We keep getting asked by a transformer winder for a better core half for their switched-mode power supplies. They push two identical halves into a wound coil former, face to face, and clip them together. They want about 500,000 halves a year. They mould their own formers and will cut a new tool if the shape is worth it, so a standard shape is fine but not a must. They wind thick wire that doesn't like tight bends, and the leads have to come out at both sides.

The supplies run at 25 to 300 kHz, with the core at up to about 100 °C. At 100 kHz and 0.1 T peak they need at least 6.5 V a turn and no more than 1 W lost in each half. An ungapped pair should give at least 3,000 nH per turn squared. The core has to stay within 44 mm long and 19 mm wide, with a clipped pair no more than 39 mm high; the winding may bulge out at the sides. Keep a half under 40 g. With 1 mm former walls they want winding space 20 mm long and 5.5 mm deep, and the former needs at least 0.25 mm of play on the tightest cores we ship. Their spring clip has a flat pad, 27 by 12.6 mm, and presses with up to 60 N.

We need to make it for under 45 cents. We're an ordinary soft-magnetics shop: grinding, strip winding, lamination stamping, powder presses, kilns, CNC machining, bonding and coating, with outside toolmakers, moulders and raw-material suppliers. Tell me what you'd make and where it falls short.

The designer's answer:

**What the winding asks of the core**

- Voltage: V = 4.44 f B A. At 100 kHz and 0.1 T, 6.5 V a turn needs 146 mm² of core inside the winding.
- Inductance: 3,000 nH on an ungapped pair needs a permeable material and almost no air at the joint.
- Force: up to 60 N from the clips, on the backs of the pair. Nothing moves in use.
- Scatter: a fired ceramic can stray about 2% in size, so I check fits and limits at 98 and 102%.

**Design decisions**

1. **Manganese-zinc ferrite.** Steel laminations 0.1 mm thick would lose about 3.4 W/cm³ to eddy currents at 100 kHz and 0.1 T (π²B²d²f²/6ρ, with ρ = 0.48 µΩm). That is 25 W in a half of 7.4 cm³, against a limit of 1 W. Pressed iron powder, with a permeability near 100, would give only about 250 nH. Power ferrite resists eddy currents in the solid, loses about 0.1 W/cm³ here, and saturates at about 0.35 T when hot.

2. **A round post between two open-sided legs.** A square post of the same section would be 12.85 mm wide, with a perimeter of 51.4 mm against 45.6 mm for the round one. The round post saves about a tenth of the innermost turn and has no corners to bend thick wire over. A pot core would also have a round post, but its ring would be at least 33.8 mm across in every direction (√(30.5² + 14.5²)), and the width limit is 19 mm. Two separate legs leave both sides open for leads and air.

3. **Our own proportions, not a stock ETD39.** A stock ETD39 post is at most 12.8 mm across, which gives 5.7 V a turn, and a pair stands 39.2 to 40.0 mm high. It misses both targets, and the next size up is taller still. The winder will cut a former tool, so I choose an ER form: a round post inside a wider plate.

4. **Post 14.5 mm in diameter.** The 146 mm² needs 13.7 mm, or 13.9 mm nominal after scatter. At 14.5 mm the section is 165 mm² and gives 7.3 V a turn, or 7.0 V on the smallest fired post.

5. **Winding window 30.5 mm across and 12.5 mm deep.** This fixes the former: bore at least 15.1 mm, flanges at most 29.6 mm and length at most 24.2 mm. With 1 mm walls the winding gets 22.2 mm by 6.2 mm.

6. **Legs and plate sized for half the flux each.** The flux splits two ways at the post, so each side needs about 82.5 mm².
   - The legs are hollowed about the post's axis. They are 4.3 mm thick at the middle and thicker towards the sides, and together have 166 mm². Flat-sided legs would need 4.9 mm, which adds 1.2 mm to the length.
   - The plate is 16.8 mm wide and 5.0 mm thick, which gives 167 mm² for its two sides. A plate only as wide as the post would have to be 5.7 mm thick, making a pair 1.4 mm taller.

7. **Overall 39.1 × 16.8 × 17.5 mm, and no bigger.** There is room for a larger core, but one scaled up by 8% would weigh about 45 g (35.5 × 1.08³), over the 40 g limit.

**Keeping air out of the joint**

The flux path of a pair is about 83 mm. At an effective permeability near 1,760, I estimate 4,400 nH. That path is magnetically equal to only 0.047 mm of air. A 0.05 mm gap at the post alone would cut the inductance to about 2,100 nH, so as-fired faces won't do. The post and both legs end in one plane, 17.5 mm from the back, and are ground together. I ask for 0.01 mm flatness and Ra 0.8 or finer.

**Edges that suit wire, former and die**

- The plate's upper long edges have 1.0 mm rounds and the legs' window corners 1.5 mm, so wire and leads meet no sharp edge. The outer upright corners are 0.8 mm.
- The roots of post and legs have 0.3 mm fillets to ease the notch. On the smallest pair a centred former has only about 0.15 mm of clearance at flange and floor, and a 0.6 mm root would catch a sharp-edged one. An off-centre former could still ride up a 0.3 mm root, so its end edges need 0.3 mm rounds.
- The back has a 0.4 mm chamfer against chipping, set inside a 0.2 mm flat land. The land gives the punch a blunt rim instead of a feather edge. The flat left on the back is 37.9 by 15.6 mm, enough for the clip's pad.

**Making 500,000 a year**

Cutting halves from fired block would waste 36% of each 11.5 cm³ blank and need slow diamond work round the post. The cost aim rules that out. Pressing to shape leaves one surface to grind.

1. Mix, calcine, mill and spray-dry the powder with a binder.
2. Press along the post's axis, legs down, in a stepped carbide die. A shelf in the die forms the window floor and plate rounds, three flat lower punches form the tips, and the upper punch forms the back. This asks for straight walls and no undercuts; no draft is needed.
3. Burn out the binder and sinter near 1,300 °C under controlled oxygen, standing on the flat back. The die allows for about 15% shrinkage.
4. Grind all three tips in one pass, with about 0.3 mm of stock.
5. Wash, gauge, measure inductance against a master half, and pack so that the faces can't chip.

There are no bought parts in the half. The winder supplies former, wire, tape and clips.

**Putting a pair into a transformer**

1. Wind and tape the former, and solder the leads to its pins.
2. Clean the ground faces of two halves.
3. Push one half in from each end until the faces meet. The former's bore centres the posts.
4. Line up the legs and fit the clips.
5. Varnish if required, then test inductance, turns ratio and insulation.

**Check against the brief**

| Target | Verdict |
|---|---|
| Length 44 mm, width 19 mm | Met: 39.9 and 17.1 mm at the largest |
| Pair height 39 mm, clipped | Met if the clips add no more than 3.3 mm over the two backs: the pair is 35.7 mm at the largest |
| Under 40 g | Met: 35.5 g (7.4 cm³ at 4.8 g/cm³), and 37.7 g at the largest |
| 6.5 V a turn | Met: 7.0 V at the smallest |
| 1 W a half | To be tested; estimate 0.7 W |
| 3,000 nH | To be tested; estimate 4,400 nH |
| Winding space 20 × 5.5 mm | Met: 22.2 × 6.2 mm |
| Former play 0.25 mm | Met if the former's end edges have 0.3 mm rounds: about 0.3 mm on bore, flanges and length. A sharp-edged former meets the root fillets sooner |
| Clip pad 27 × 12.6 mm | Met: flat of 37.9 × 15.6 mm |
| Clip force 60 N | Met: under 9 MPa before the notch effect, and under 27 MPa even if the 0.3 mm roots treble it, against about 48 MPa in tension. This takes 30 N at each outer edge, 19.55 mm from the middle, on the bare plate's 68 mm³ |
| 25 to 300 kHz, 100 °C | To be tested; loss is estimated only at 100 kHz |
| No tight bends, leads at both sides | Met: round post, window open at both sides |
| 500,000 a year | To be tested on the press and kiln |
| Under 45 cents | Not costed; pressing to shape, one grinding pass and no coating serve it |

**What we accept**

- It fits no stock ETD39 former: the post is 1.5 mm over a 13.0 mm bore, and the pair's window is 3.4 mm under the 28.4 mm needed. It must not be sold as an ETD39. It needs its own former and gauge, and clip legs for a 35 mm pair.
- A mean gap of 0.01 mm at every face would take the inductance down to about 3,100 nH, so dirt or a chip can use up the margin.
- It is brittle. A 100 N side push at a leg's tip gives about 24 MPa at the root before the notch effect (100 N × 12.5 mm on a 4.3 × 16.8 mm slab), and a dropped half may break.
- Ferrite conducts slightly, so former, margins and tape must provide all the insulation.

design.py (build123d, millimetres) builds the pieces and their assembly, and ends with product, the parts list, where each made piece names the folder of its shop programs. Its other words: order: each copy with the way it comes from, and how far; part_of: the larger machine; carries: the load of its use; yearly: how many are made in a year; spec: the ratings, loads, sizes and flows of such a product.

FILE: design.py
"""Ferrite core half of ER form (a round post inside a wider plate), ungapped, standing on its back."""
from build123d import *


LENGTH = 39.1
WIDTH = 16.8
HEIGHT = 17.5  # from the back to the three ground mating faces
PLATE = 5.0  # the plate and each leg have half the post's section
POST_D = 14.5
WINDOW_D = 30.5  # across the legs' hollows
OUTER_R = 0.8  # the legs' outer corners
INNER_R = 1.5  # the legs' corners at the window
EDGE_R = 1.0  # the plate's edges under the winding; formed with the floor by a shelf of the die
ROOT_R = 0.3
RUN_OUT = 0.02  # the window's rounds blend into the side faces
BACK_CHAMFER = 0.4
LAND = 0.2  # flat round the chamfer, which gives the back's punch a blunt rim

# The winder's coil former is made for this core (an ETD39 former does not fit)
FIRED_SCATTER = 0.02  # share of a size, each way
FORMER_PLAY = 0.3  # on the tightest pair of halves
FORMER_BORE = POST_D * (1 + FIRED_SCATTER) + FORMER_PLAY
FORMER_FLANGE = WINDOW_D * (1 - FIRED_SCATTER) - FORMER_PLAY
FORMER_LENGTH = 2 * (HEIGHT - PLATE) * (1 - FIRED_SCATTER) - FORMER_PLAY


def make_core_half(height=HEIGHT):
    with BuildPart() as core:
        # Outer legs, hollowed round the winding, and centre post
        with BuildSketch():
            Rectangle(LENGTH, WIDTH + 2 * RUN_OUT)
            Circle(WINDOW_D / 2, mode=Mode.SUBTRACT)
            fillet(vertices().filter_by_position(Axis.X, -WINDOW_D / 2, WINDOW_D / 2), INNER_R)
            Circle(POST_D / 2)
        extrude(amount=height)

        # Back plate
        with BuildSketch(Plane.YZ):
            Rectangle(WIDTH + 2 * RUN_OUT, PLATE, align=(Align.CENTER, Align.MIN))
            fillet(vertices().group_by(Axis.Y)[-1], EDGE_R)
        extrude(amount=LENGTH / 2, both=True)

        # The die's outline: straight walls with round corners
        with BuildSketch(Plane.XY.offset(BACK_CHAMFER)):
            RectangleRounded(LENGTH, WIDTH, OUTER_R)
        extrude(amount=height, mode=Mode.INTERSECT)

        # Roots of post and legs
        floor_edges = edges().filter_by_position(Axis.Z, PLATE - EDGE_R, PLATE + ROOT_R)
        fillet(floor_edges.filter_by(GeomType.LINE, reverse=True), ROOT_R)

        # Back, chamfered against chipping inside a flat land
        with BuildSketch(Plane.XY.offset(BACK_CHAMFER)):
            RectangleRounded(LENGTH - 2 * LAND, WIDTH - 2 * LAND, OUTER_R - LAND)
        extrude(amount=-BACK_CHAMFER, taper=45)
    return core.part


if __name__ == "__main__":
    core_half = make_core_half()
    assembly = Compound(children=[
        Location((0, 0, 0)) * core_half,  # Core half-1
    ])

product = {
    "name": "Ferrite core half",
    "yearly": 500000,
    "part_of": "switched-mode transformer",
    "pieces": {"Core half": {"folder": "core_half", "material": "ceramic ferrite MnZn", "finish": "#555754 ferrite"}},
    "order": [{"put": ["Core half-1"]}],
    "carries": [{"on": ["Core half-1"], "newtons": 60}],  # the other half, pressed on by the clips
    "spec": {
        "size": [LENGTH, WIDTH, HEIGHT],
        "grams": 35.5,
        "hz": 100000,  # the frequency at which the loss is stated
        "watts_lost": 0.7,  # one half, at 0.1 T peak and 100 C
        "cooling": "AN",
        "mates": [
            ["Core half-1", f"coil former, bore {FORMER_BORE:.1f} min, flange {FORMER_FLANGE:.1f} max, length {FORMER_LENGTH:.1f} max",
             [0, 0, PLATE], [0, 0, 1]],
            ["Core half-1", "ground faces of a like half", [0, 0, HEIGHT], [0, 0, 1]],
        ],
    },
}
